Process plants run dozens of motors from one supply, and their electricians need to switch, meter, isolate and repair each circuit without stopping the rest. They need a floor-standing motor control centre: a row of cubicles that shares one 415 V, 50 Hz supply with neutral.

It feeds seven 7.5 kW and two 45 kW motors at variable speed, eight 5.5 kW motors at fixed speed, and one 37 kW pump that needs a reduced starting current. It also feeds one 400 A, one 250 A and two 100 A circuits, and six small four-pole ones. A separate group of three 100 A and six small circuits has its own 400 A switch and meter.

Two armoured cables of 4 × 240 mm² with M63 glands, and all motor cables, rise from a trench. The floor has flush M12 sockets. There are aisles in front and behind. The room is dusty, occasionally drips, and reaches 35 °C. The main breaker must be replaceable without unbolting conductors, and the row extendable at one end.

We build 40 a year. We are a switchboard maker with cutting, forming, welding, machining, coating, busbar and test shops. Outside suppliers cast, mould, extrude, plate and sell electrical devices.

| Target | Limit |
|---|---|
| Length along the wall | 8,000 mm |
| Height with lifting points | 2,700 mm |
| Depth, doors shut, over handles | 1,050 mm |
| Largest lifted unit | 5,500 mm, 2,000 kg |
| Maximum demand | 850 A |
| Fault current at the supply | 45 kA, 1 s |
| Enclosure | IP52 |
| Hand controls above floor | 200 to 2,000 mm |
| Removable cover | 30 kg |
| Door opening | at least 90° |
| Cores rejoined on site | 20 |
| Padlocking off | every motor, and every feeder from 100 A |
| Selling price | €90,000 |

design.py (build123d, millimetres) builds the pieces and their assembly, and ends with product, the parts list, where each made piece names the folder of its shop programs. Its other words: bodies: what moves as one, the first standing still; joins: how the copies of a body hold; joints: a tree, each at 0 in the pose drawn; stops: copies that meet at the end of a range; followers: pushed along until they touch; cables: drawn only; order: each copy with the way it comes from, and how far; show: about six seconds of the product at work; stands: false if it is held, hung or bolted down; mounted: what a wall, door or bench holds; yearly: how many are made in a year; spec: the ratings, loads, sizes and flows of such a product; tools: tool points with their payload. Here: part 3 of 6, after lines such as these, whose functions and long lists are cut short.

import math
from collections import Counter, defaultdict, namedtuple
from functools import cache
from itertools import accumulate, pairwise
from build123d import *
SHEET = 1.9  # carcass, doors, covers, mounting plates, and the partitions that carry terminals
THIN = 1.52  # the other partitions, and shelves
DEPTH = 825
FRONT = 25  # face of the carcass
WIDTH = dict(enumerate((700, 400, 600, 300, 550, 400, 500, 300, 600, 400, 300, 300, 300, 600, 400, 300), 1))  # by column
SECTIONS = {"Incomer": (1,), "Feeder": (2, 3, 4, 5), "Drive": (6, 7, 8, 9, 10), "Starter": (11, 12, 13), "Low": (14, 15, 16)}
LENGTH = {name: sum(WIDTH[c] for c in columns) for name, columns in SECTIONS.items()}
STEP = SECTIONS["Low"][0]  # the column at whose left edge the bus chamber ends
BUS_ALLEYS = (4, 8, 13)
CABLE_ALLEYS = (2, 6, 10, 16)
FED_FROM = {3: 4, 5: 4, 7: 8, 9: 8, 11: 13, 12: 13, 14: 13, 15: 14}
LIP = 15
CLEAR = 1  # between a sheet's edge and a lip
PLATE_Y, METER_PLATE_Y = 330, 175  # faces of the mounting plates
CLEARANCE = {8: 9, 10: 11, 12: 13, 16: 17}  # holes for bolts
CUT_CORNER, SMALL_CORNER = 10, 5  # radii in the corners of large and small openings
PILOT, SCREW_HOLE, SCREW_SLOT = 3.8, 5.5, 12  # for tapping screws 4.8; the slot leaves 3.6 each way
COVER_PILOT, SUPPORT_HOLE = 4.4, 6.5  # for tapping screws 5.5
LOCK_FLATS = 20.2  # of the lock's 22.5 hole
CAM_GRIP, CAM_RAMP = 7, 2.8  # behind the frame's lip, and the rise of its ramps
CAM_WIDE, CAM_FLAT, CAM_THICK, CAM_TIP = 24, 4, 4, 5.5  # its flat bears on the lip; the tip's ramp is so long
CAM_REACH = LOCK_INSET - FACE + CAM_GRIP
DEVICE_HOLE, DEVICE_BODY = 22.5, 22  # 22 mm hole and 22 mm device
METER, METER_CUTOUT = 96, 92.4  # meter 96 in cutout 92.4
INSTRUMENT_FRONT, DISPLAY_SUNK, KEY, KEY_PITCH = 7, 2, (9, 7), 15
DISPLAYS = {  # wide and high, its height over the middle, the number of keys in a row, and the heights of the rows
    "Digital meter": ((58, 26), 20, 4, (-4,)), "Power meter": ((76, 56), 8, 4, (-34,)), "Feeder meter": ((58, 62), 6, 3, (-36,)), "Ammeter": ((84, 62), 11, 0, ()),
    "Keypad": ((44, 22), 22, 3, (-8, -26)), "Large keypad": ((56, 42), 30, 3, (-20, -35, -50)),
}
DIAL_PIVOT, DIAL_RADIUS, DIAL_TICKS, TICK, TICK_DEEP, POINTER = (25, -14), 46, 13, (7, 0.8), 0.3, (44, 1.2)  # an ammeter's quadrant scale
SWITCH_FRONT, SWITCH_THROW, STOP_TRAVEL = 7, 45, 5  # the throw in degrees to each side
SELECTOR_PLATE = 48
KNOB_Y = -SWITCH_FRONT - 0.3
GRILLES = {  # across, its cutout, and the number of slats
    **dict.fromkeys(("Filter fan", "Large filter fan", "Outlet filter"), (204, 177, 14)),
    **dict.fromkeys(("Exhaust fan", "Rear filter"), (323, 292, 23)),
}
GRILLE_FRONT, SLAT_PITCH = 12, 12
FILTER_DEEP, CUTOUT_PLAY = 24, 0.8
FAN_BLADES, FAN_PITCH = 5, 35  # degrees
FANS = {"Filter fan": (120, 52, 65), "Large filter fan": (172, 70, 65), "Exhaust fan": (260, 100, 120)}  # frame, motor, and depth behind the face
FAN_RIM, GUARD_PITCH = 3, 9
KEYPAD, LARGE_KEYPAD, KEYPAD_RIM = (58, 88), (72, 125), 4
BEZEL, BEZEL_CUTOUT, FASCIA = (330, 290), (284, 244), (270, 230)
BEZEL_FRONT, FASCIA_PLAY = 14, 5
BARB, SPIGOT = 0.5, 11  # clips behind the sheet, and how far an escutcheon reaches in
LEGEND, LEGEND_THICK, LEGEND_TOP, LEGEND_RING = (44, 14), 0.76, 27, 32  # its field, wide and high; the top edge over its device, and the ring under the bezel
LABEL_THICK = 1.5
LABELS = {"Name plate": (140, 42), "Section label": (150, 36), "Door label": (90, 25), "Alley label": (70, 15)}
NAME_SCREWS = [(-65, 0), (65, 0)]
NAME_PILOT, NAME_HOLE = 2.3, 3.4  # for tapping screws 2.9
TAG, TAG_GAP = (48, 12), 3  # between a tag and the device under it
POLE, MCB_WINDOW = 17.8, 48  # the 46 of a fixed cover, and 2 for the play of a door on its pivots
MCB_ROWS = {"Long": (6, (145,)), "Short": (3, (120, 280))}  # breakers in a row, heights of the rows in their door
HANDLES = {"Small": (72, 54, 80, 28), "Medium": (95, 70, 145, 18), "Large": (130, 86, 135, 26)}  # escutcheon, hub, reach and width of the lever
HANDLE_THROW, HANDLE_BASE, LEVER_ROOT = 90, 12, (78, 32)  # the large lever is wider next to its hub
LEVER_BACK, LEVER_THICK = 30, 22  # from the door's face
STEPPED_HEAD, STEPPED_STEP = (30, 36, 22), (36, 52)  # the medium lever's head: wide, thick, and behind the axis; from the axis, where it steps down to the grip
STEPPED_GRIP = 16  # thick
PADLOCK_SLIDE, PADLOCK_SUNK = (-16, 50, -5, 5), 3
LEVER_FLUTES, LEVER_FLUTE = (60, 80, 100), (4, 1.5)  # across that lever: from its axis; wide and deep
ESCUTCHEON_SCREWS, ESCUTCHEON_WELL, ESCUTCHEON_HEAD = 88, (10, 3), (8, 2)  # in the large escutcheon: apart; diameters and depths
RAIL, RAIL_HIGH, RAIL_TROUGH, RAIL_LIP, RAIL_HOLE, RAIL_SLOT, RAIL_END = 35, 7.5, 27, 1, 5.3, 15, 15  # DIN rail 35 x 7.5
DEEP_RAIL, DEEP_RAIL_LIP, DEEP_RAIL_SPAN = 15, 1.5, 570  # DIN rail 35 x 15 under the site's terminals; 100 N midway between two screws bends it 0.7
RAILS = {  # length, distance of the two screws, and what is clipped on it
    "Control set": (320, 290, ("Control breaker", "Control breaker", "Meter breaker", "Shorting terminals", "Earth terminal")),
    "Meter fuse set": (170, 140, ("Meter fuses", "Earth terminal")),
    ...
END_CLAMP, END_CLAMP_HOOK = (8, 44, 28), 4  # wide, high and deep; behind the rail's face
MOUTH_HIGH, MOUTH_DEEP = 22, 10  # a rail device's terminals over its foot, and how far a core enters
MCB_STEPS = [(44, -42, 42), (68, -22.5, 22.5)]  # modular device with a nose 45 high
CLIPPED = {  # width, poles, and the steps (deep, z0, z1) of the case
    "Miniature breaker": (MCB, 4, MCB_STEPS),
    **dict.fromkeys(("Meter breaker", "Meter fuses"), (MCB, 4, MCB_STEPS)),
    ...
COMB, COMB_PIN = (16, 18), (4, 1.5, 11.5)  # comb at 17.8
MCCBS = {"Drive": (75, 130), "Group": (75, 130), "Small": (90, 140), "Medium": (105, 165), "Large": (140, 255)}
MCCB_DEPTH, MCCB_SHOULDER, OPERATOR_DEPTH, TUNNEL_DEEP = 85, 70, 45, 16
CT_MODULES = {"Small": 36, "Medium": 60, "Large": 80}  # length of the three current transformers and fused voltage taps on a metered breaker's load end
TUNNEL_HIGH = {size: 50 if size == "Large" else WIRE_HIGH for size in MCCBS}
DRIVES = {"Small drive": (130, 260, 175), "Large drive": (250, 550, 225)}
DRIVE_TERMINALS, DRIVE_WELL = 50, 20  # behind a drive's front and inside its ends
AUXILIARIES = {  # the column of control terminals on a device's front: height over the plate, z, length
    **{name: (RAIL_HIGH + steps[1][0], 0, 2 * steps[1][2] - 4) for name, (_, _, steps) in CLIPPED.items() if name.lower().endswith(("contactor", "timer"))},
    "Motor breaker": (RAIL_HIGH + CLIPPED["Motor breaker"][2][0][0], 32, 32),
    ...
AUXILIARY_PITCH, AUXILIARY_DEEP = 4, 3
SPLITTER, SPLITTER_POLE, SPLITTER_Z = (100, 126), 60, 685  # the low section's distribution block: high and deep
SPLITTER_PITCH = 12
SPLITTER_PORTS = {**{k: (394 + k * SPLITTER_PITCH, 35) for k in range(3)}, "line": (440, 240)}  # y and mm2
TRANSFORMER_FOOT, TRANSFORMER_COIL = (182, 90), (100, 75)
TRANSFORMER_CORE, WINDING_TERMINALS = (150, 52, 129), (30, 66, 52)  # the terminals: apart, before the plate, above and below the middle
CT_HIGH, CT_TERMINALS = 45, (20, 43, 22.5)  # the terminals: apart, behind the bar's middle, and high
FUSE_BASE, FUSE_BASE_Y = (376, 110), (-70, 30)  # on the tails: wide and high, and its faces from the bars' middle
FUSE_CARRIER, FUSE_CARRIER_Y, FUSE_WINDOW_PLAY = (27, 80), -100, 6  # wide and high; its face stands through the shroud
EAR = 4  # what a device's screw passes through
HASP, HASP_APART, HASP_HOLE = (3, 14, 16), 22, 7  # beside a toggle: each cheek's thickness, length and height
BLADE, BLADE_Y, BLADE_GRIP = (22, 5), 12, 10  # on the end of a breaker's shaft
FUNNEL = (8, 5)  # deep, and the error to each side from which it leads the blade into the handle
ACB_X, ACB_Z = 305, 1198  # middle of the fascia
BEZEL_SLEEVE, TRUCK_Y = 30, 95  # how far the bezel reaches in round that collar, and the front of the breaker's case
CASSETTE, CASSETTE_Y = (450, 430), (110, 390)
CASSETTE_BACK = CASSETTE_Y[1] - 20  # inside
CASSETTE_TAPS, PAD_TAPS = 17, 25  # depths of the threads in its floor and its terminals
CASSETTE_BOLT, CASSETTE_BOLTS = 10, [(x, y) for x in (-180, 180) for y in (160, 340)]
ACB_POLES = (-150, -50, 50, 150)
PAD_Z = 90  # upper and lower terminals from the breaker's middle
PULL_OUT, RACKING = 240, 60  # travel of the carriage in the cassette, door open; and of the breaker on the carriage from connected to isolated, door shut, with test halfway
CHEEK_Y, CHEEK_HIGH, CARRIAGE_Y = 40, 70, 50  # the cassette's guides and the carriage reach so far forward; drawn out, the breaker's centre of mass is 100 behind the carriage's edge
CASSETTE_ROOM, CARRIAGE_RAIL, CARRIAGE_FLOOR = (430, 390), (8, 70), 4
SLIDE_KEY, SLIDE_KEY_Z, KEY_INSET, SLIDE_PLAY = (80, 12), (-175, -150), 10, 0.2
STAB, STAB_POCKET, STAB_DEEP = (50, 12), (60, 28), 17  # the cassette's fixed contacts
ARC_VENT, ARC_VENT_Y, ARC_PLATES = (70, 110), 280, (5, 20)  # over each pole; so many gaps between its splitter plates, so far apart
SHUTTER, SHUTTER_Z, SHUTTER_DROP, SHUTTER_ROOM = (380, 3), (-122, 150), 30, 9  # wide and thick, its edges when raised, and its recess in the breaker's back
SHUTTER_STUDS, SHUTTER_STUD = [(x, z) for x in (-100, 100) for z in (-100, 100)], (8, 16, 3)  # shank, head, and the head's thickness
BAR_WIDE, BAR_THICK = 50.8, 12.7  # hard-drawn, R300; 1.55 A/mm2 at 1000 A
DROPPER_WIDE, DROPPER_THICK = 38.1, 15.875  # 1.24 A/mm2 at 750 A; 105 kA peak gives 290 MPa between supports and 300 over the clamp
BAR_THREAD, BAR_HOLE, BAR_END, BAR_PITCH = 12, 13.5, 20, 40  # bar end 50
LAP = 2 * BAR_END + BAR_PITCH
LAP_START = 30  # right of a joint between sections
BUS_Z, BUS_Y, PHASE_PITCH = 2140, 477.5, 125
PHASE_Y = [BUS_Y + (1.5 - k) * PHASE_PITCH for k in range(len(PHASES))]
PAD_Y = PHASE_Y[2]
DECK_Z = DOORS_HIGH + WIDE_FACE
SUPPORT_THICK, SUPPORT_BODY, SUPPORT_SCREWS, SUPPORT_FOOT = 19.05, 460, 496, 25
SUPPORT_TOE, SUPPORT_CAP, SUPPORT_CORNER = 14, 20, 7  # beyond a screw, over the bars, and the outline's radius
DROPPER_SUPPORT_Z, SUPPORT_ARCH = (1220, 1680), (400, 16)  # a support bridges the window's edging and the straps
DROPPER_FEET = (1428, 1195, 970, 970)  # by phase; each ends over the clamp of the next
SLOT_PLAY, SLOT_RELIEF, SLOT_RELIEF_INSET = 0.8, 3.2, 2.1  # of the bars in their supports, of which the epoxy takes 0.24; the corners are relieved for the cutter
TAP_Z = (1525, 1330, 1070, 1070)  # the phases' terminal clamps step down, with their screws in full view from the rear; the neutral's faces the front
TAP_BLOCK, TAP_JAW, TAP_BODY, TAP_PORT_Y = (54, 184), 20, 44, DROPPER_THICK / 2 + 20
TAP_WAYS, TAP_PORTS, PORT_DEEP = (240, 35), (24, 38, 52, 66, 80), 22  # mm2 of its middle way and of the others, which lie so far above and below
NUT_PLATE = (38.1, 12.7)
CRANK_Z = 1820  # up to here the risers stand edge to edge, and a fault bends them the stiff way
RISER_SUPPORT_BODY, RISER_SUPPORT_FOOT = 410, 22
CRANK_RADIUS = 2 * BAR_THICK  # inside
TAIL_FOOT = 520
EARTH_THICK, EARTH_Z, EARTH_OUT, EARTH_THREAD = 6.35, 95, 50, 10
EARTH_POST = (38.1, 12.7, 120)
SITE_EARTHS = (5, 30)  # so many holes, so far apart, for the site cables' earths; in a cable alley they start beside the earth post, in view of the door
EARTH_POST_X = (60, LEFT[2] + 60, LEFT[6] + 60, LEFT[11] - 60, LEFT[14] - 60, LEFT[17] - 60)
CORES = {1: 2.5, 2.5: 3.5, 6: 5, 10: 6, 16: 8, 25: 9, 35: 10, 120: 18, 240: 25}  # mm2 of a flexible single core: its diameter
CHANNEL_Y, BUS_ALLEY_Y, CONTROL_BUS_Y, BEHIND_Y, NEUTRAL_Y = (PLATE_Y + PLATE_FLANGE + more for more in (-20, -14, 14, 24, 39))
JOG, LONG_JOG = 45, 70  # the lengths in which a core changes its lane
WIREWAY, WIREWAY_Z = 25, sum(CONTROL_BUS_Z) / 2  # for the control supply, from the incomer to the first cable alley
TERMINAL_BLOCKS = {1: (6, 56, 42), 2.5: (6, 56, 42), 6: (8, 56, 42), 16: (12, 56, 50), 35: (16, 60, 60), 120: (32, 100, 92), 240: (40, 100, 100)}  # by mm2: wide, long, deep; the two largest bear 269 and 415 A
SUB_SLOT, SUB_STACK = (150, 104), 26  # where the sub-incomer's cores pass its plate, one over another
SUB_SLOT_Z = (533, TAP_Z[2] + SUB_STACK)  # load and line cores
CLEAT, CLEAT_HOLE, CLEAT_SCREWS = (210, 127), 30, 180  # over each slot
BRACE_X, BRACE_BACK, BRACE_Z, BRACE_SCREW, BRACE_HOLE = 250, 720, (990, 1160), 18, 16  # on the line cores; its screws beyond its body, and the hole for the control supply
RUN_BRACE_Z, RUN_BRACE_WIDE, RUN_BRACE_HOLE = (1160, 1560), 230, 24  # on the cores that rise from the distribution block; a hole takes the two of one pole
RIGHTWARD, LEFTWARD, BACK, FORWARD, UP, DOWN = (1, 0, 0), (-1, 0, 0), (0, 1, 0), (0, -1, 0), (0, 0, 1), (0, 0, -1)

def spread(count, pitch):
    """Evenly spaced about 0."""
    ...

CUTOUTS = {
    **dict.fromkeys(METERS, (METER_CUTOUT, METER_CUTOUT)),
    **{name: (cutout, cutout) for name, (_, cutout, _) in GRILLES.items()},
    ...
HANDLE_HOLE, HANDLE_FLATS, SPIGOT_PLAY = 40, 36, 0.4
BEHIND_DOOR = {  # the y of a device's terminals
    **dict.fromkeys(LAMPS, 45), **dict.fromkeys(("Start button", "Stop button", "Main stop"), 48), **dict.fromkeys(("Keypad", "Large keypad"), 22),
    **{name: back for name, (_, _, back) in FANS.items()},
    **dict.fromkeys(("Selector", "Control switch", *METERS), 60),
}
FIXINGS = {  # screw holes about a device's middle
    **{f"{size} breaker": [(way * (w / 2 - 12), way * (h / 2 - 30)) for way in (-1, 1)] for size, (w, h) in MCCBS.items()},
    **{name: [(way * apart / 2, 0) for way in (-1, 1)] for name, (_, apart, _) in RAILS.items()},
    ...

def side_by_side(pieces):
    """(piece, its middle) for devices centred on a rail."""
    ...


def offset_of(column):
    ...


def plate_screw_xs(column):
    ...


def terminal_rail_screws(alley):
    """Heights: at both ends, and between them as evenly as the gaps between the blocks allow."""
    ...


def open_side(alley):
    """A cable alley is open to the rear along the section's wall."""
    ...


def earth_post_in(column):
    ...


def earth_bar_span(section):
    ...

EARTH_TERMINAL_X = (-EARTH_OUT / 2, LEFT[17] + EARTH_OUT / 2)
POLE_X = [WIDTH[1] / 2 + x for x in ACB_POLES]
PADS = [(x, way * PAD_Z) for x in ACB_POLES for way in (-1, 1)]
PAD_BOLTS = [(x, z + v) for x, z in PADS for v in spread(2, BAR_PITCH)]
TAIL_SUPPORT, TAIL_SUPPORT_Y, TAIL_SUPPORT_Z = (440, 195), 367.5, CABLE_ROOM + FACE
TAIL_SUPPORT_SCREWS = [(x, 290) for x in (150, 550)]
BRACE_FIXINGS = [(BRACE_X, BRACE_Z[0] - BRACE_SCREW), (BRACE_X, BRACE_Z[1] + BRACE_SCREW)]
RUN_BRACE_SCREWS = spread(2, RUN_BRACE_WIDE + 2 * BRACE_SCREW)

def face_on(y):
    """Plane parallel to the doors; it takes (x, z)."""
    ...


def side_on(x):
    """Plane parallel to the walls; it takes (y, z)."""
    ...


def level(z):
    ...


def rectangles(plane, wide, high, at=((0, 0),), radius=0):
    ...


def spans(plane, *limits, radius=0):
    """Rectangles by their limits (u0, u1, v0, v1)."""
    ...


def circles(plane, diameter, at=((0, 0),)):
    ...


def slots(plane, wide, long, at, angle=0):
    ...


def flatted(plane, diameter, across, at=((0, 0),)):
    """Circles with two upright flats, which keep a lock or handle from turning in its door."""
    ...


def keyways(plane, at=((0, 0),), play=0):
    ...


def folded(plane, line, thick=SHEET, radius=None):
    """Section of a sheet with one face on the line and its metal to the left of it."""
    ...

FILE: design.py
# ---------------------------------------------------------------- Labels

def label(wide, high):
    with BuildPart() as part:
        extrude(rectangles(face_on(0), wide, high, radius=1), LABEL_THICK)
    return part.part


def make_name_plate():
    with BuildPart() as part:
        add(label(*LABELS["Name plate"]))
        extrude(circles(face_on(0), NAME_HOLE, NAME_SCREWS), LABEL_THICK, mode=Mode.SUBTRACT)
    return part.part


def make_section_label():
    return label(*LABELS["Section label"])


def make_door_label():
    return label(*LABELS["Door label"])


def make_alley_label():
    return label(*LABELS["Alley label"])


def make_tag():
    return label(*TAG)


def make_legend_plate():
    """A shield under the bezel of a 22 mm device; its flanks run from the field down onto the ring."""
    (wide, high), radius = LEGEND, LEGEND_RING / 2
    shoulder = Vector(wide / 2, LEGEND_TOP - high)
    touch = (shoulder.normalized() * radius).rotate(Axis.Z, -math.degrees(math.acos(radius / shoulder.length)))
    flank = [(touch.X, touch.Y), (shoulder.X, shoulder.Y), (wide / 2, LEGEND_TOP)]
    with BuildPart() as part:
        with BuildSketch(face_on(0)):
            Polygon(*flank, *[(-x, z) for x, z in reversed(flank)], align=None)
            Circle(radius)
            Circle(DEVICE_HOLE / 2 + 2 * BARB, mode=Mode.SUBTRACT)
        extrude(amount=LEGEND_THICK)
    return part.part


# ---------------------------------------------------------------- Busbars and earth

def flat_bar(x0, x1, holes, thick=BAR_THICK, hole=BAR_HOLE):
    """On edge along x."""
    with BuildPart() as part:
        extrude(rectangles(side_on(x0), thick, BAR_WIDE), x1 - x0)
        extrude(circles(face_on(0), hole, [(x, 0) for x in holes]), thick, both=True, mode=Mode.SUBTRACT)
    return part.part


def main_bar(section):
    """It reaches into the next section and laps that one's bar"""
    length, last = LENGTH[section], section == "Starter"
    laps = [x + LAP_START + BAR_END + k * BAR_PITCH for x in ((0,) if last else (0, length)) for k in (0, 1)]
    taps = POLE_X if section == "Incomer" else [offset_of(c) + WIDTH[c] / 2 for c in SECTIONS[section] if c in BUS_ALLEYS]
    return flat_bar(LAP_START, length - LAP_START if last else length + LAP_START + LAP, laps + taps)


def earth_bar(section):
    x0, x1 = earth_bar_span(section)
    (count, pitch), under_incomer = SITE_EARTHS, [middle_of(1) + u for u in spread(*SITE_EARTHS)]
    site = under_incomer + [earth_post_in(c) - open_side(c) * (k + 1.5) * pitch for c in CABLE_ALLEYS for k in range(count)]
    return flat_bar(0, x1 - x0, [x - x0 for x in (*EARTH_POST_X, *EARTH_TERMINAL_X, *site) if x0 < x < x1], EARTH_THICK, CLEARANCE[EARTH_THREAD])


def make_incomer_main_bar():
    return main_bar("Incomer")


def make_feeder_main_bar():
    return main_bar("Feeder")


def make_drive_main_bar():
    return main_bar("Drive")


def make_starter_main_bar():
    return main_bar("Starter")


def make_incomer_earth_bar():
    return earth_bar("Incomer")


def make_feeder_earth_bar():
    return earth_bar("Feeder")


def make_drive_earth_bar():
    return earth_bar("Drive")


def make_starter_earth_bar():
    return earth_bar("Starter")


def make_low_earth_bar():
    return earth_bar("Low")


def dropper(phase):
    """z = 0 is the middle of the main bar"""
    foot = DROPPER_FEET[phase] - BUS_Z
    with BuildPart() as part:
        extrude(rectangles(level(foot), DROPPER_WIDE, DROPPER_THICK), BAR_WIDE / 2 - foot)
        extrude(circles(face_on(0), BAR_HOLE), BAR_THICK, both=True, mode=Mode.SUBTRACT)
    return part.part


def make_dropper_l1():
    return dropper(0)


def make_dropper_l2():
    return dropper(1)


def make_dropper():
    """L3 and the neutral."""
    return dropper(2)


def riser_sizes(phase):
    """How far back it is cranked, its foot and its top."""
    return PHASE_Y[phase] - PAD_Y, ACB_Z + PAD_Z - LAP / 2, BUS_Z + BAR_WIDE / 2


def riser(phase):
    """From the main breaker's upper terminal, cranked at 45 degrees to its main bar; y = 0 is the terminal's face"""
    crank, foot, top = riser_sizes(phase)
    knees = [(crank, CRANK_Z + abs(crank)), (0, CRANK_Z)] if crank else []
    with BuildPart() as part:
        extrude(folded(side_on(0), [(crank, top), *knees, (0, foot)], BAR_THICK, CRANK_RADIUS), BAR_WIDE / 2, both=True)
        holes = [(0, foot + BAR_END), (0, foot + BAR_END + BAR_PITCH), (0, BUS_Z)]
        extrude(circles(face_on(0), BAR_HOLE, holes), DEPTH, both=True, mode=Mode.SUBTRACT)
    return part.part


def make_riser_l1():
    return riser(0)


def make_riser_l2():
    return riser(1)


def make_riser_l3():
    return riser(2)


def make_riser_n():
    return riser(3)


def make_tail():
    """From the main breaker's lower terminal down to the two supply cables' lugs, one on each face: bar end 50"""
    length = ACB_Z - PAD_Z + LAP / 2 - TAIL_FOOT
    with BuildPart() as part:
        extrude(rectangles(level(0), BAR_WIDE, BAR_THICK), length)
        holes = [(0, z) for z in (BAR_END, BAR_END + BAR_PITCH, length - BAR_END - BAR_PITCH, length - BAR_END)]
        extrude(circles(face_on(0), BAR_HOLE, holes), BAR_THICK, both=True, mode=Mode.SUBTRACT)
    return part.part


def bar_slots(plane, wide, high, at):
    with BuildSketch(plane) as sketch:
        with Locations(*at):
            Rectangle(wide + SLOT_PLAY, high + SLOT_PLAY)
            with GridLocations(wide + SLOT_PLAY - 2 * SLOT_RELIEF_INSET, high + SLOT_PLAY - 2 * SLOT_RELIEF_INSET, 2, 2):
                Circle(SLOT_RELIEF)
    return sketch.sketch


def bar_support(bar, thick, stand_off, arched=False):
    """A slotted plate through which the four bars are threaded; it stands on z = 0"""
    plane, reach = side_on(-SUPPORT_THICK / 2), SUPPORT_SCREWS / 2 + SUPPORT_TOE
    with BuildPart() as part:
        extrude(spans(plane, (-reach, reach, 0, SUPPORT_FOOT), (-SUPPORT_BODY / 2, SUPPORT_BODY / 2, 0, stand_off + bar / 2 + SUPPORT_CAP)), SUPPORT_THICK)
        if arched:
            extrude(rectangles(plane, SUPPORT_ARCH[0], 2 * SUPPORT_ARCH[1]), SUPPORT_THICK, mode=Mode.SUBTRACT)
        fillet(part.edges().filter_by(Axis.X).filter_by_position(Axis.Y, -reach + 1, reach - 1), SUPPORT_CORNER)
        extrude(bar_slots(plane, thick, bar, [(y - BUS_Y, stand_off) for y in PHASE_Y]), SUPPORT_THICK, mode=Mode.SUBTRACT)
        extrude(circles(level(0), SUPPORT_HOLE, [(0, way * SUPPORT_SCREWS / 2) for way in (-1, 1)]), SUPPORT_FOOT, mode=Mode.SUBTRACT)
    return part.part


def make_main_bar_support():
    return bar_support(BAR_WIDE, BAR_THICK, BUS_Z - DECK_Z)


def make_dropper_support():
    return bar_support(DROPPER_WIDE, DROPPER_THICK, (WIDTH[4] - THIN) / 2, arched=True)


def make_tail_support():
    """Lies on the incomer's lower shelf and braces the tails"""
    with BuildPart() as part:
        extrude(rectangles(level(0), *TAIL_SUPPORT, [(WIDTH[1] / 2, TAIL_SUPPORT_Y)], SUPPORT_CORNER), SUPPORT_THICK)
        extrude(bar_slots(level(0), BAR_WIDE, BAR_THICK, [(x, PAD_Y + BAR_THICK / 2) for x in POLE_X]), SUPPORT_THICK, mode=Mode.SUBTRACT)
        extrude(circles(level(0), SUPPORT_HOLE, TAIL_SUPPORT_SCREWS), SUPPORT_THICK, mode=Mode.SUBTRACT)
    return part.part


def make_riser_support():
    """Stands off the back of the incomer's plate, and ties the four risers together 300 over the breaker's terminals"""
    plane, middle, foot, (left, right) = level(-SUPPORT_THICK / 2), WIDTH[1] / 2, METER_PLATE_Y + SHEET, plate_screw_xs(1)
    feet = left - SUPPORT_TOE, right + SUPPORT_TOE, foot, foot + RISER_SUPPORT_FOOT
    body = middle - RISER_SUPPORT_BODY / 2, middle + RISER_SUPPORT_BODY / 2, foot, PAD_Y + BAR_THICK + SUPPORT_CAP
    with BuildPart() as part:
        extrude(spans(plane, feet, body), SUPPORT_THICK)
        fillet(part.edges().filter_by(Axis.Z).filter_by_position(Axis.X, left, right), SUPPORT_CORNER)
        extrude(bar_slots(plane, BAR_WIDE, BAR_THICK, [(x, PAD_Y + BAR_THICK / 2) for x in POLE_X]), SUPPORT_THICK, mode=Mode.SUBTRACT)
        extrude(circles(face_on(foot), SCREW_HOLE, [(left, 0), (right, 0)]), -RISER_SUPPORT_FOOT, mode=Mode.SUBTRACT)
    return part.part


def make_core_cleat():
    """On the back of the sub-incomer's plate: it holds the three line or load cores apart and off the steel in a fault"""
    with BuildPart() as part:
        extrude(rectangles(face_on(0), *CLEAT, radius=SUPPORT_CORNER), -SUPPORT_THICK)
        extrude(circles(face_on(0), CLEAT_HOLE, zip(spread(3, MCCBS["Large"][0] / 3), spread(3, -SUB_STACK))), -SUPPORT_THICK, mode=Mode.SUBTRACT)
        extrude(circles(face_on(0), SUPPORT_HOLE, [(x, 0) for x in spread(2, CLEAT_SCREWS)]), -SUPPORT_THICK, mode=Mode.SUBTRACT)
    return part.part


def make_core_brace():
    """Stands off the back of that plate, and holds the line cores and the neutral between the wall and the cleat"""
    plane, foot, heights = side_on(-SUPPORT_THICK / 2), PLATE_Y + SHEET, [z for _, z in BRACE_FIXINGS]
    cores = [(tap_port(FED_FROM[STEP], phase, 1).y, SUB_SLOT_Z[1] + v) for phase, v in enumerate(spread(3, -SUB_STACK))] + [(NEUTRAL_Y, TAP_Z[3] - JOG)]
    with BuildPart() as part:
        extrude(spans(plane, (foot, foot + SUPPORT_FOOT, heights[0] - SUPPORT_TOE, heights[1] + SUPPORT_TOE), (foot, BRACE_BACK, *BRACE_Z)), SUPPORT_THICK)
        fillet(part.edges().filter_by(Axis.X).filter_by_position(Axis.Z, *heights), SUPPORT_CORNER)
        extrude(circles(plane, CLEAT_HOLE, cores), SUPPORT_THICK, mode=Mode.SUBTRACT)
        extrude(circles(plane, BRACE_HOLE, [(CONTROL_BUS_Y, WIREWAY_Z)]), SUPPORT_THICK, mode=Mode.SUBTRACT)
        extrude(circles(face_on(foot), SUPPORT_HOLE, [(0, z) for z in heights]), -SUPPORT_FOOT, mode=Mode.SUBTRACT)
    return part.part


def make_outgoing_brace():
    """Stands off the back of the outgoing plate, and holds the cores that rise from the distribution block apart in a fault"""
    plane, foot, (left, right) = level(-SUPPORT_THICK / 2), PLATE_Y + SHEET, RUN_BRACE_SCREWS
    cores_y = SPLITTER_PORTS[1][0] + SPLITTER_PITCH / 2
    feet = left - SUPPORT_TOE, right + SUPPORT_TOE, foot, foot + SUPPORT_FOOT
    body = *spread(2, RUN_BRACE_WIDE), foot, cores_y + RUN_BRACE_HOLE / 2 + SUPPORT_CAP
    with BuildPart() as part:
        extrude(spans(plane, feet, body), SUPPORT_THICK)
        fillet(part.edges().filter_by(Axis.Z).filter_by_position(Axis.X, left, right), SUPPORT_CORNER)
        extrude(circles(plane, RUN_BRACE_HOLE, [(x, cores_y) for x in spread(4, SPLITTER_POLE)]), SUPPORT_THICK, mode=Mode.SUBTRACT)
        extrude(circles(face_on(foot), SUPPORT_HOLE, [(left, 0), (right, 0)]), -SUPPORT_FOOT, mode=Mode.SUBTRACT)
    return part.part


def make_nut_plate():
    """Backs a lap of the main bars; tapped M12 twice"""
    with BuildPart() as part:
        extrude(rectangles(face_on(0), LAP, NUT_PLATE[0]), -NUT_PLATE[1])
        extrude(circles(face_on(0), BAR_THREAD, [(way * BAR_PITCH / 2, 0) for way in (-1, 1)]), -NUT_PLATE[1], mode=Mode.SUBTRACT)
    return part.part


def make_earth_post():
    """Welded to a floor and tapped M10; the earth bar lies on its bare face, y = 0"""
    wide, thick, high = EARTH_POST
    with BuildPart() as part:
        extrude(spans(face_on(0), (-wide / 2, wide / 2, 0, high)), thick)
        extrude(circles(face_on(0), EARTH_THREAD, [(0, EARTH_Z - SHEET)]), thick, mode=Mode.SUBTRACT)
    return part.part


# ---------------------------------------------------------------- Bought door fittings; the door's face is y = 0

def clips(across, wide=6):
    """Two barbs, one above the other, that catch behind the sheet round an opening of that height."""
    root, tip = across / 2 - 1.5, across / 2 + BARB
    with BuildPart() as part:
        with BuildSketch(side_on(0)):
            Polygon((SHEET, root), (SHEET + 5, root), (SHEET + 1, tip), (SHEET, tip), align=None)
            mirror(about=Plane.XZ)
        extrude(amount=wide / 2, both=True)
    return part.part


def barrel(deep, seat=LEGEND_THICK):
    """The body of a 22 mm device behind its bezel; its fixing collar is drawn as two barbs"""
    with BuildPart() as part:
        extrude(circles(face_on(-seat), DEVICE_BODY), -seat - deep)
        add(clips(DEVICE_HOLE))
    return part.part


def case_in_cutout(name, deep, clip):
    """The body of a square device behind its bezel."""
    wide, high = CUTOUTS[name]
    with BuildPart() as part:
        extrude(rectangles(face_on(0), wide - CUTOUT_PLAY, high - CUTOUT_PLAY), -deep)
        add(clips(high, clip))
    return part.part


def ticks(plane, centre, radius, count, start, sweep):
    with BuildSketch(plane) as marks:
        with Locations(centre):
            with PolarLocations(radius, count, start, sweep, endpoint=True):
                Rectangle(*TICK)
    return marks.sketch


def make_lamp():
    with BuildPart() as part:
        add(barrel(BEHIND_DOOR["Red lamp"]))
        extrude(circles(face_on(-LEGEND_THICK), 29), 13)
        fillet(part.edges().sort_by(Axis.Y)[0], 6)
    return part.part


def make_start_button():
    with BuildPart() as part:
        add(barrel(BEHIND_DOOR["Start button"]))
        extrude(circles(face_on(-LEGEND_THICK), 29), 10)
        chamfer(part.edges().sort_by(Axis.Y)[0], 1.5)
        extrude(circles(face_on(-LEGEND_THICK), 23), 13)
    return part.part


def mushroom(y):
    with BuildPart() as part:
        extrude(circles(face_on(y), 40), 14)
        fillet(part.edges().sort_by(Axis.Y)[0], 8)
    return part.part


def make_stop_button():
    with BuildPart() as part:
        add(barrel(BEHIND_DOOR["Stop button"]))
        extrude(circles(face_on(-LEGEND_THICK), 29), 10)
        extrude(circles(face_on(0), 20), 22)
        add(mushroom(-22))
    return part.part


def make_main_stop():
    with BuildPart() as part:
        add(barrel(BEHIND_DOOR["Main stop"], 0))
        extrude(circles(face_on(0), 58), 1.5)
        extrude(circles(face_on(0), 30), 14)
        extrude(circles(face_on(10), 16.4), 30, mode=Mode.SUBTRACT)
    return part.part


def make_main_stop_head():
    with BuildPart() as part:
        extrude(circles(face_on(5), 16), 27)
        add(mushroom(-22))
    return part.part

def cam_switch(wide, high):
    """Its plate has a tick at each of the three positions."""
    with BuildPart() as part:
        add(barrel(BEHIND_DOOR["Selector"], 0))
        extrude(keyways(face_on(0), play=SPIGOT_PLAY), -SHEET)
        extrude(rectangles(face_on(0), wide, high, radius=4), SWITCH_FRONT)
        extrude(ticks(face_on(-SWITCH_FRONT), (0, 0), wide / 2 - 5, 3, 90 - SWITCH_THROW, 2 * SWITCH_THROW), -TICK_DEEP, mode=Mode.SUBTRACT)
        extrude(circles(face_on(15), 8.4), 25, mode=Mode.SUBTRACT)
    return part.part


def make_selector():
    return cam_switch(SELECTOR_PLATE, SELECTOR_PLATE)


def make_selector_knob():
    with BuildPart() as part:
        extrude(circles(face_on(15), 8), 23)
        extrude(circles(face_on(KNOB_Y), 28), 7)
        extrude(rectangles(face_on(KNOB_Y), 10, 36, radius=4), 22)
    return part.part


def make_control_switch():
    return cam_switch(64, 70)


def make_control_grip():
    with BuildPart() as part:
        extrude(circles(face_on(15), 8), 23)
        extrude(circles(face_on(KNOB_Y), 38), 20)
        extrude(rectangles(face_on(-27), 24, 86, [(0, -29)], 10), 18)
        fillet(part.edges().group_by(Axis.Y)[0], 4)
    return part.part


def make_lock_housing():
    with BuildPart() as part:
        extrude(flatted(face_on(0), DEVICE_BODY, LOCK_FLATS - SPIGOT_PLAY), -20)
        add(clips(DEVICE_HOLE))
        extrude(circles(face_on(0), 44), 1)
        extrude(circles(face_on(0), 28), 4)
        extrude(circles(face_on(20), 18.3), 24, mode=Mode.SUBTRACT)
    return part.part


def make_lock_cam():
    """Slotted insert, spindle and cam, which points along +x behind the frame's lip."""
    half, flat = CAM_WIDE / 2, CAM_FLAT / 2
    with BuildPart() as part:
        extrude(circles(face_on(20), 18), 25)
        extrude(rectangles(face_on(-2), 3, 14), 3, mode=Mode.SUBTRACT)
        extrude(circles(face_on(20), 21), -2)
        extrude(circles(face_on(0), 12), -FRONT - LIP - 3)
        with BuildSketch(side_on(-8)):  # the ramps draw the door onto its gasket
            with Locations((FRONT + LIP, 0)):
                Polygon((0, -flat), (CAM_RAMP, -half), (CAM_THICK, -half), (CAM_THICK, half), (CAM_RAMP, half), (0, flat), align=None)
        extrude(amount=8 + CAM_REACH)
        with BuildSketch():  # and one more at the tip
            with Locations((CAM_REACH, FRONT + LIP)):
                Polygon((0, 0), (0, CAM_RAMP), (-CAM_TIP, 0), align=None)
        extrude(amount=half, both=True, mode=Mode.SUBTRACT)
    return part.part


def instrument(name, bezel=(METER, METER)):
    """A meter or keypad with a sunk display and its keys."""
    (wide, high), (window, window_z, keys, rows), front = bezel, DISPLAYS[name], face_on(-INSTRUMENT_FRONT)
    with BuildPart() as part:
        extrude(rectangles(face_on(0), wide, high, radius=3), INSTRUMENT_FRONT)
        add(case_in_cutout(name, BEHIND_DOOR[name], 20))
        extrude(rectangles(front, *window, [(0, window_z)]), -DISPLAY_SUNK, mode=Mode.SUBTRACT)
        if keys:
            extrude(rectangles(front, *KEY, [(x, z) for x in spread(keys, KEY_PITCH) for z in rows]), 1)
    return part.part


def make_digital_meter():
    return instrument("Digital meter")


def make_power_meter():
    return instrument("Power meter")


def make_feeder_meter():
    return instrument("Feeder meter")


def make_ammeter():
    """Its pointer stands at zero."""
    dial = face_on(DISPLAY_SUNK - INSTRUMENT_FRONT)
    with BuildPart() as part:
        add(instrument("Ammeter"))
        extrude(ticks(dial, DIAL_PIVOT, DIAL_RADIUS, DIAL_TICKS, 90, 90), -TICK_DEEP, mode=Mode.SUBTRACT)
        with BuildSketch(dial):
            with Locations(DIAL_PIVOT):
                Rectangle(*POINTER, align=(Align.MAX, Align.CENTER))
                Circle(4)
        extrude(amount=DISPLAY_SUNK / 2)
    return part.part


def make_keypad():
    return instrument("Keypad", KEYPAD)


def make_large_keypad():
    return instrument("Large keypad", LARGE_KEYPAD)


def grille(name):
    """Sloping slats in front of the filter mat's frame; the mat is left out"""
    across, cutout, slats = GRILLES[name]
    clear = cutout - 7
    with BuildPart() as part:
        extrude(rectangles(face_on(0), across, across, radius=5), GRILLE_FRONT)
        add(case_in_cutout(name, FILTER_DEEP, 40))
        extrude(rectangles(face_on(FILTER_DEEP), clear, slats * SLAT_PITCH + 2), FILTER_DEEP + GRILLE_FRONT, mode=Mode.SUBTRACT)
        with BuildSketch(side_on(0)):
            with GridLocations(0, SLAT_PITCH, 1, slats):
                Polygon((-GRILLE_FRONT, -5.5), (-2, 2.5), (-2, 5.5), (-GRILLE_FRONT, -1.5), align=None)
        extrude(amount=clear / 2, both=True)
    return part.part


def filter_fan(name):
    (frame, motor, back), shroud = FANS[name], GRILLES[name][1] - CUTOUT_PLAY
    bore, deep, root = frame - 2 * FAN_RIM, back - FILTER_DEEP, 0.38 * motor
    with BuildPart() as part:
        add(grille(name))
        extrude(rectangles(face_on(FILTER_DEEP), shroud, shroud), -FAN_RIM)
        extrude(rectangles(face_on(back), frame, frame, radius=6), deep)
        extrude(circles(face_on(back), bore), deep, mode=Mode.SUBTRACT)
        extrude(circles(face_on(back), motor), deep - 7)
        for k in range(FAN_BLADES):
            plane = Plane(Location((0, back - deep / 2, 0), (0, k * 360 / FAN_BLADES, FAN_PITCH))).offset(root)
            extrude(rectangles(plane, 0.6 * motor, 1.5), bore / 2 - root - 4.5)
        extrude(rectangles(face_on(back), frame - 2, 8), 3)  # strut
        extrude(rectangles(face_on(back), 2, frame - 2, [(x, 0) for x in spread(bore // GUARD_PITCH, GUARD_PITCH)]), 2)  # finger guard
    return part.part


def make_breaker_bezel():
    with BuildPart() as part:
        extrude(rectangles(face_on(0), *BEZEL, radius=3), BEZEL_FRONT)
        add(case_in_cutout("Breaker bezel", BEZEL_SLEEVE, 200))
        extrude(rectangles(face_on(BEZEL_SLEEVE), *[size + FASCIA_PLAY for size in FASCIA]), BEZEL_SLEEVE + BEZEL_FRONT, mode=Mode.SUBTRACT)
    return part.part


def handle_base(size):
    """The escutcheon of a door-coupled handle: square on the large one, else round."""
    across = HANDLES[size][0]
    with BuildPart() as part:
        extrude(rectangles(face_on(0), across, across, radius=6) if size == "Large" else circles(face_on(0), across), HANDLE_BASE)
        fillet(part.edges().group_by(Axis.Y)[0], 3)
        if size == "Large":
            seat, screws = face_on(ESCUTCHEON_WELL[1] - HANDLE_BASE), [(x, z) for x in spread(2, ESCUTCHEON_SCREWS) for z in spread(2, ESCUTCHEON_SCREWS)]
            extrude(circles(seat, ESCUTCHEON_WELL[0], screws), ESCUTCHEON_WELL[1], mode=Mode.SUBTRACT)
            extrude(circles(seat, ESCUTCHEON_HEAD[0], screws), ESCUTCHEON_HEAD[1])
        extrude(flatted(face_on(0), HANDLE_HOLE - SPIGOT_PLAY, HANDLE_FLATS - SPIGOT_PLAY), -SPIGOT)
        add(clips(HANDLE_HOLE, 8))
        extrude(circles(face_on(SPIGOT), 30.4), SPIGOT + HANDLE_BASE, mode=Mode.SUBTRACT)
    return part.part


def stepped_lever(plane, reach, grip):
    """A head on the hub that steps down, at both flanks and behind, to a slim grip."""
    (wide, thick, tail), (shoulder, neck) = STEPPED_HEAD, STEPPED_STEP
    flank = [(reach - grip / 2, grip / 2), (neck, grip / 2), (shoulder, wide / 2), (wide / 2 - tail, wide / 2)]
    with BuildPart() as part:
        with BuildSketch(plane):
            Polygon(*flank, *[(u, -v) for u, v in reversed(flank)], align=None)
            for u, radius in (flank[0], flank[-1]):
                with Locations((u, 0)):
                    Circle(radius)
        extrude(amount=thick)
        fillet(part.edges().group_by(Axis.Y)[0], 3)
        with BuildSketch(Plane(plane.origin, plane.x_dir, -plane.y_dir)):
            Polygon((shoulder, 0), (reach + CLEAR, 0), (reach + CLEAR, thick - STEPPED_GRIP), (neck, thick - STEPPED_GRIP), align=None)
        extrude(amount=wide, both=True, mode=Mode.SUBTRACT)
    return part.part


def handle(size, angle):
    """Hub and lever, set at that angle to the level slot that takes the shaft's blade when the breaker is off."""
    _, hub, reach, grip = HANDLES[size]
    half, throat, mouth = BLADE[1] / 2 + SLIDE_PLAY, BLADE_Y + BLADE_GRIP, BLADE_Y + BLADE_GRIP + FUNNEL[0]
    lever_plane = Plane(face_on(-LEVER_BACK).origin, Vector(RIGHTWARD).rotate(Axis.Y, angle), FORWARD)
    lever_face = lever_plane.offset(STEPPED_HEAD[1] if size == "Medium" else LEVER_THICK)
    with BuildPart() as part:
        extrude(circles(face_on(-HANDLE_BASE - 0.2), hub), 30, taper=12)
        fillet(part.edges().sort_by(Axis.Y)[0], 5)
        if size == "Medium":
            add(stepped_lever(lever_plane, reach, grip))
        else:
            with BuildSketch(lever_plane):
                SlotCenterPoint(((reach - grip) / 2, 0), (reach - grip / 2, 0), grip)
            extrude(amount=LEVER_THICK)
            fillet(part.edges().group_by(Axis.Y)[0], 4)
        if size == "Large":
            extrude(rectangles(lever_plane, *LEVER_ROOT, [(LEVER_ROOT[0] / 2, 0)], 4), 20)
            extrude(rectangles(lever_plane, 16, 22, [(0, hub / 2 - 6)]), LEVER_THICK, mode=Mode.SUBTRACT)  # index in the hub's rim
            extrude(rectangles(lever_face, LEVER_FLUTE[0], LEVER_ROOT[1], [(x, 0) for x in LEVER_FLUTES]), -LEVER_FLUTE[1], mode=Mode.SUBTRACT)
        else:
            extrude(spans(lever_face, PADLOCK_SLIDE), -PADLOCK_SUNK, mode=Mode.SUBTRACT)
        extrude(circles(face_on(mouth), 30), mouth + 1 + HANDLE_BASE)
        with BuildSketch(side_on(0)):
            Polygon((BLADE_Y - 2, 0), (mouth, 0), (mouth, half + FUNNEL[1]), (throat, half), (BLADE_Y - 2, half), align=None)
            mirror(about=Plane.XZ)
        extrude(amount=15, both=True, mode=Mode.SUBTRACT)
    return part.part


# ---------------------------------------------------------------- Bought switchgear; what it is fixed to is y = 0

def control_terminals(piece, x=0):
    """The mouth of a device's column of control terminals; on a breaker it runs across the poles."""
    high, z, length = AUXILIARIES[piece]
    return rectangles(face_on(RAIL_HIGH * (piece in CLIPPED) - high), *(length, 6)[::1 if piece.endswith(("breaker", "module")) else -1], [(x, z)])


def moulded_breaker(size, metered=False):
    """Three poles with tunnel terminals, and the rotary operator on its front; those with no door handle have a toggle. A metered one comes with its CT module fitted."""
    (wide, high), module = MCCBS[size], CT_MODULES[size] if metered else 0
    poles = [k * wide / 3 for k in (-1, 0, 1)]
    with BuildPart() as part:
        extrude(rectangles(face_on(0), wide, high), MCCB_SHOULDER)
        extrude(rectangles(face_on(0), wide, high - 40), MCCB_DEPTH)
        if size not in HANDLES:
            extrude(rectangles(face_on(-MCCB_DEPTH), 18, 40), -5, mode=Mode.SUBTRACT)
            extrude(rectangles(face_on(5 - MCCB_DEPTH), 14, 10, [(0, -11)]), 24)
            extrude(rectangles(face_on(-MCCB_DEPTH), *HASP[:2], [(x, 0) for x in spread(2, HASP_APART)]), HASP[2])  # a padlock through both cheeks keeps the toggle at off
            extrude(circles(side_on(0), HASP_HOLE, [(-MCCB_DEPTH - HASP[2] / 2, 0)]), HASP_APART, both=True, mode=Mode.SUBTRACT)
        else:
            extrude(rectangles(face_on(-MCCB_DEPTH), wide - 10, high - 76, radius=8), OPERATOR_DEPTH)
            extrude(circles(face_on(-MCCB_DEPTH - OPERATOR_DEPTH), 20.4), -20, mode=Mode.SUBTRACT)
        if f"{size} breaker" in AUXILIARIES:
            extrude(control_terminals(f"{size} breaker"), -AUXILIARY_DEEP, mode=Mode.SUBTRACT)
        if metered:
            extrude(spans(level(-high / 2), (CLEAR - wide / 2, wide / 2 - CLEAR, -MCCB_SHOULDER, 0), radius=SMALL_CORNER), -module)
            extrude(control_terminals(f"{size} CT module"), -AUXILIARY_DEEP, mode=Mode.SUBTRACT)
        for way, end in ((-1, -high / 2 - module), (1, high / 2)):
            extrude(rectangles(level(end), wide / 3 - 8, 26, [(x, -TUNNEL_HIGH[size]) for x in poles]), -way * TUNNEL_DEEP, mode=Mode.SUBTRACT)
        extrude(circles(face_on(0), SCREW_HOLE, FIXINGS[f"{size} breaker"]), EAR, mode=Mode.SUBTRACT)
        extrude(circles(face_on(-EAR), 11, FIXINGS[f"{size} breaker"]), MCCB_DEPTH, mode=Mode.SUBTRACT)
    return part.part


def make_breaker_shaft():
    """From the operator to the door; y = 0 is the door's face."""
    operator = PLATE_Y - MCCB_DEPTH - OPERATOR_DEPTH
    with BuildPart() as part:
        extrude(circles(face_on(operator + 20), 20), 35)
        extrude(rectangles(face_on(operator), 8, 8), operator - BLADE_Y - 20)
        extrude(rectangles(face_on(BLADE_Y), *BLADE), -26)
        chamfer(part.edges().group_by(Axis.Y)[0].filter_by(Axis.X), 1.5)
    return part.part


def drive(name):
    """A variable-speed drive on its finned heat sink."""
    wide, high, deep = DRIVES[name]
    with BuildPart() as part:
        extrude(rectangles(face_on(0), wide, high + 40), EAR)
        extrude(rectangles(face_on(0), wide, high), deep)
        chamfer(part.edges().group_by(Axis.Y)[0].filter_by(Axis.X), 12)
        extrude(rectangles(level(-high / 2), wide / 8, deep / 3, [(k * wide / 6, -deep / 6 - 10) for k in range(-2, 3)]), high, mode=Mode.SUBTRACT)  # air ways
        for way in (-1, 1):  # mains terminals above, motor terminals below
            extrude(rectangles(level(way * high / 2), wide - 20, 30, [(0, DRIVE_TERMINALS - deep)]), -way * DRIVE_WELL, mode=Mode.SUBTRACT)
        extrude(control_terminals(name), -AUXILIARY_DEEP, mode=Mode.SUBTRACT)
        extrude(rectangles(face_on(-deep), *KEYPAD, [(0, high / 5)]), -3, mode=Mode.SUBTRACT)  # keypad dock
        extrude(circles(face_on(0), SCREW_HOLE, FIXINGS[name]), EAR, mode=Mode.SUBTRACT)
    return part.part


def make_control_transformer():
    with BuildPart() as part:
        extrude(rectangles(face_on(0), *TRANSFORMER_FOOT), EAR)
        extrude(rectangles(face_on(0), *TRANSFORMER_CORE[:2]), TRANSFORMER_CORE[2])
        extrude(rectangles(face_on(-WINDING_TERMINALS[1]), TRANSFORMER_COIL[0], 2 * WINDING_TERMINALS[2], radius=12), TRANSFORMER_COIL[1] / 2, both=True)
        extrude(circles(face_on(0), SCREW_HOLE, FIXINGS["Control transformer"]), EAR, mode=Mode.SUBTRACT)
    return part.part


def make_current_transformer():
    """Its CT window is 1 over the tail; it stands on z = 0, shut in between the tail support and the fuse base."""
    with BuildPart() as part:
        extrude(rectangles(level(0), 84, 62, radius=12), CT_HIGH)
        extrude(rectangles(face_on(CT_TERMINALS[1]), 2 * CT_TERMINALS[0], 25, [(0, CT_TERMINALS[2])]), 14)
        extrude(rectangles(level(0), BAR_WIDE + 1, BAR_THICK + 1), CT_HIGH, mode=Mode.SUBTRACT)
    return part.part


def make_tap_fuse_base():
    """Slid over the four tails, which its pressure screws clamp. Three finger-safe carriers for a fuse 14x51 and one for the neutral link pull out forward, with the shroud in place."""
    (wide, high), (front, back), poles = FUSE_BASE, FUSE_BASE_Y, [(x, FUSE_CARRIER[1] / 2) for x in ACB_POLES]
    with BuildPart() as part:
        extrude(spans(level(0), (-wide / 2, wide / 2, front, back), radius=4), high)
        extrude(rectangles(level(0), BAR_WIDE + 1, BAR_THICK, [(x, 0) for x in ACB_POLES]), high, mode=Mode.SUBTRACT)
        extrude(circles(face_on(back), 10, [(x, high / 2) for x in ACB_POLES]), 5, mode=Mode.SUBTRACT)  # screw wells
        extrude(rectangles(face_on(front), *FUSE_CARRIER, poles), front - FUSE_CARRIER_Y)
        extrude(rectangles(face_on(FUSE_CARRIER_Y), 20, 16, poles), 6)  # grips
    return part.part


def top_hat(plane, length, high=RAIL_HIGH, thick=RAIL_LIP):
    """DIN rail 35 from a plane whose first axis is y."""
    trough, brim = RAIL_TROUGH / 2, RAIL / 2
    with BuildPart() as part:
        extrude(spans(plane, (-high, 0, -trough, trough), (-high, thick - high, -brim, brim)), length)
        extrude(spans(plane, (-high, -thick, thick - trough, trough - thick)), length, mode=Mode.SUBTRACT)
    return part.part


def device_rail(name):
    """It comes cut to length, with an end clamp screwed tight at each free flank of its devices; rail and clamps are drawn as one"""
    (length, _, devices), (wide, high, deep) = RAILS[name], END_CLAMP
    places = side_by_side(devices)
    flanks = {round(x + side * (CLIPPED[piece][0] + wide) / 2, 2) for piece, x in places for side in (-1, 1)}
    clamps = [(u, 0) for u in sorted(flanks) if all(abs(u - x) > CLIPPED[piece][0] / 2 for piece, x in places)]
    with BuildPart() as part:
        add(top_hat(side_on(-length / 2), length))
        holes = slots(face_on(0), RAIL_HOLE, RAIL_SLOT, FIXINGS[name]) if "Miniature breaker" in devices else circles(face_on(0), RAIL_HOLE, FIXINGS[name])  # a row is set sideways to its window
        extrude(holes, RAIL_LIP, mode=Mode.SUBTRACT)
        extrude(rectangles(face_on(END_CLAMP_HOOK - RAIL_HIGH), wide, high, clamps), END_CLAMP_HOOK + deep)
        extrude(rectangles(face_on(-RAIL_HIGH - deep), wide - 3, wide - 3, clamps), -deep / 2, mode=Mode.SUBTRACT)  # screw wells
    return part.part


@cache
def terminal_block(size, y):
    """For cores of that many mm2, which enter from either side at y."""
    (wide, long, deep), mouth = TERMINAL_BLOCKS[size], CORES[size] + 1
    with BuildPart() as part:
        extrude(rectangles(face_on(-DEEP_RAIL), long, wide - 0.4), deep)
        for way in (-1, 1):
            extrude(rectangles(side_on(way * long / 2), mouth, mouth, [(y, 0)]), -way * MOUTH_DEEP, mode=Mode.SUBTRACT)
        extrude(rectangles(face_on(-DEEP_RAIL - deep), mouth, mouth, [(x, 0) for x in spread(2, long / 2)]), -8, mode=Mode.SUBTRACT)  # screw wells
    return part.part


def terminal_rail(alley):
    """An upright rail as it comes from the terminals' maker, with a block at the height of each core."""
    screws = terminal_rail_screws(alley)
    blocks = [Pos(0, 0, z) * terminal_block(size, y - PLATE_Y) for y, z, size in TERMINALS[alley]]
    with BuildPart() as part:
        add(top_hat(Plane((0, 0, screws[0] - RAIL_END), BACK, UP), screws[-1] - screws[0] + 2 * RAIL_END, DEEP_RAIL, DEEP_RAIL_LIP))
        extrude(circles(face_on(0), RAIL_HOLE, [(0, z) for z in screws]), DEEP_RAIL_LIP, mode=Mode.SUBTRACT)
        add(blocks)
    return part.part


def make_tap_clamp():
    """Slid over a dropper, which its four pressure screws clamp; each way takes a core from either side. All its screws lie in wells in one face of the insulating case."""
    (wide, high), front, back = TAP_BLOCK, -DROPPER_THICK / 2 - TAP_JAW, DROPPER_THICK / 2 + TAP_BODY
    ways = {TAP_WAYS[0]: [0], TAP_WAYS[1]: [way * z for way in (-1, 1) for z in TAP_PORTS]}
    with BuildPart() as part:
        extrude(spans(level(-high / 2), (-wide / 2, wide / 2, front, back), radius=4), high)
        extrude(rectangles(level(-high / 2), DROPPER_WIDE + 1, DROPPER_THICK), high, mode=Mode.SUBTRACT)
        extrude(circles(face_on(back), 10, [(0, z) for z in spread(4, high / 4)]), 8, mode=Mode.SUBTRACT)
        for size, heights in ways.items():
            for way in (-1, 1):
                extrude(circles(side_on(way * wide / 2), CORES[size] + 1, [(TAP_PORT_Y, z) for z in heights]), -way * PORT_DEEP, mode=Mode.SUBTRACT)
            extrude(circles(face_on(back), CORES[size] / 2, [(x, z) for x in spread(2, wide / 2) for z in heights]), 8, mode=Mode.SUBTRACT)
    return part.part


def make_distribution_block():
    """Four shrouded poles, each with a row of tunnels at either end; it stands on the back of a plate."""
    (high, deep), poles = SPLITTER, spread(4, SPLITTER_POLE)
    with BuildPart() as part:
        extrude(rectangles(face_on(0), 4 * SPLITTER_POLE + 46, high, radius=5), -EAR)
        extrude(rectangles(face_on(0), SPLITTER_POLE - 8, high, [(x, 0) for x in poles]), -deep)
        for y, size in SPLITTER_PORTS.values():
            for way in (-1, 1):
                extrude(circles(level(way * high / 2), CORES[size] + 1, [(x, y - PLATE_Y - SHEET) for x in poles]), -way * PORT_DEEP, mode=Mode.SUBTRACT)
        extrude(circles(face_on(0), SCREW_HOLE, FIXINGS["Distribution block"]), -EAR, mode=Mode.SUBTRACT)
    return part.part


def mouth_of(piece):
    wide, poles, _ = CLIPPED[piece]
    return round(0.6 * wide / poles)


def comb(kind):
    """An insulated four-pole comb about its pins, whose tips are on z = 0."""
    (wide, thick, long), pins = COMB_PIN, 4 * MCB_ROWS[kind][0]
    with BuildPart() as part:
        extrude(spans(side_on(0), (-thick / 2, COMB[0], long, long + COMB[1])), pins * POLE / 2, both=True)
        extrude(rectangles(level(0), wide, thick, [(x, 0) for x in spread(pins, POLE)]), long)
    return part.part


def rail_device(piece):
    """A stepped case on a DIN foot whose floor is y = 0, with a terminal for each pole above and below; the large contactors' take two cores."""
    (wide, poles, steps), mouth = CLIPPED[piece], mouth_of(piece)
    recess, hook = RAIL / 2 + 0.15, RAIL / 2 - 1
    plane, at = side_on(0), [(x, -MOUTH_HIGH) for x in spread(poles, wide / poles)]
    with BuildPart() as part:
        extrude(spans(plane, *[(-deep, 0, z0, z1) for deep, z0, z1 in steps]), wide / 2 - 0.1, both=True)
        with BuildSketch(plane):
            Polygon((0, recess), (1.15, recess), (1.15, hook), (2, hook), (4.5, recess + 1), (4.5, recess + 6), (0, recess + 6), align=None)
            mirror(about=Plane.XZ)
        extrude(amount=wide / 2 - 0.1, both=True)
        for z, way in zip(steps[0][1:], (1, -1)):
            extrude(rectangles(level(z), mouth, 22 if " contactor" in piece else mouth, at), way * MOUTH_DEEP, mode=Mode.SUBTRACT)
        if piece in AUXILIARIES:
            extrude(control_terminals(piece), -AUXILIARY_DEEP, mode=Mode.SUBTRACT)
    return part.part


def miniature_breaker(piece):
    poles = CLIPPED[piece][1]
    with BuildPart() as part:
        add(rail_device(piece))
        toggles = [((k - (poles - 1) / 2) * POLE, -8) for k in range(poles)]
        extrude(rectangles(face_on(-68), 11, 20, toggles), -4, mode=Mode.SUBTRACT)
        extrude(rectangles(face_on(-64), 8, 6, [(x, z - 4) for x, z in toggles]), 12)
        extrude(rectangles(face_on(-73), poles * POLE - 5, 6, [(0, -12)]), 4)
    return part.part


def fuse_switch():
    """Three carriers for a fuse 10x38 and one for the neutral link, which tip forward."""
    with BuildPart() as part:
        add(rail_device("Meter fuses"))
        extrude(rectangles(face_on(-MCB_STEPS[1][0]), POLE - 4, 8, [(x, 16) for x in spread(4, POLE)]), 6)
    return part.part


def motor_breaker():
    with BuildPart() as part:
        add(rail_device("Motor breaker"))
        extrude(circles(face_on(-78), 30), 4)
        extrude(rectangles(face_on(-78), 28, 8), 16)
    return part.part


def star_contactor():
    """With the bridge that makes the star point in its upper terminals."""
    wide, _, [(_, _, top), _] = CLIPPED["Star contactor"]
    with BuildPart() as part:
        add(rail_device("Star contactor"))
        extrude(rectangles(level(top - MOUTH_DEEP), wide - 14, 8, [(0, -MOUTH_HIGH)]), MOUTH_DEEP + 14)
    return part.part


def rail_set(name):
    """A kit of devices on their rail, drawn as one piece"""
    special = {"Motor breaker": motor_breaker, "Star contactor": star_contactor, "Meter fuses": fuse_switch}
    with BuildPart() as part:
        add(device_rail(name))
        for piece, x in side_by_side(RAILS[name][2]):
            device = special[piece]() if piece in special else miniature_breaker(piece) if piece.endswith("breaker") else rail_device(piece)
            with Locations((x, -RAIL_HIGH, 0)):
                add(device)
            if f"{piece} CT" in AUXILIARIES:
                extrude(control_terminals(f"{piece} CT", x), -AUXILIARY_DEEP, mode=Mode.SUBTRACT)
    return part.part


def slide_key(x, stage, slot=False):
    """A key of the telescopic slide, or the slot that guides it and stops it at both ends."""
    (long, high), back, z = SLIDE_KEY, CASSETTE_BACK - KEY_INSET * stage, SLIDE_KEY_Z[stage]
    half = high / 2 + SLIDE_PLAY * slot
    return spans(side_on(x), (back - long - (PULL_OUT, RACKING)[stage] * slot, back, z - half, z + half))


def make_cassette():
    """The main breaker's fixed part, about its middle in x and z; y = 0 is the door's face."""
    (wide, high), (y0, y1) = CASSETTE, CASSETTE_Y
    (shank, head, head_thick), grip = SHUTTER_STUD, SHUTTER[1] + 2 * SLIDE_PLAY
    with BuildPart() as part:
        extrude(rectangles(face_on(y1), wide, high), y1 - y0)
        extrude(spans(face_on(y0), (-wide / 2, wide / 2, -high / 2, CHEEK_HIGH - high / 2)), y0 - CHEEK_Y)
        extrude(rectangles(face_on(CASSETTE_BACK), *CASSETTE_ROOM), y1, mode=Mode.SUBTRACT)
        extrude(slide_key(0, 0, slot=True), wide, both=True, mode=Mode.SUBTRACT)
        extrude(rectangles(level(high / 2), *ARC_VENT, [(x, ARC_VENT_Y) for x in ACB_POLES], CUT_CORNER), -20, mode=Mode.SUBTRACT)  # arc vents
        extrude(rectangles(face_on(PAD_Y), 60, LAP, PADS), PAD_Y - y1)  # terminals
        extrude(rectangles(face_on(CASSETTE_BACK), *STAB_POCKET, PADS), -STAB_DEEP, mode=Mode.SUBTRACT)
        extrude(rectangles(face_on(CASSETTE_BACK + STAB_DEEP), *STAB, PADS), STAB_DEEP - 2)
        extrude(circles(face_on(PAD_Y), BAR_THREAD, PAD_BOLTS), PAD_TAPS, mode=Mode.SUBTRACT)
        extrude(circles(level(-high / 2), CASSETTE_BOLT, CASSETTE_BOLTS), CASSETTE_TAPS, mode=Mode.SUBTRACT)
        extrude(circles(face_on(CASSETTE_BACK), shank, SHUTTER_STUDS), grip)
        extrude(circles(face_on(CASSETTE_BACK - grip), head, SHUTTER_STUDS), head_thick)
    return part.part
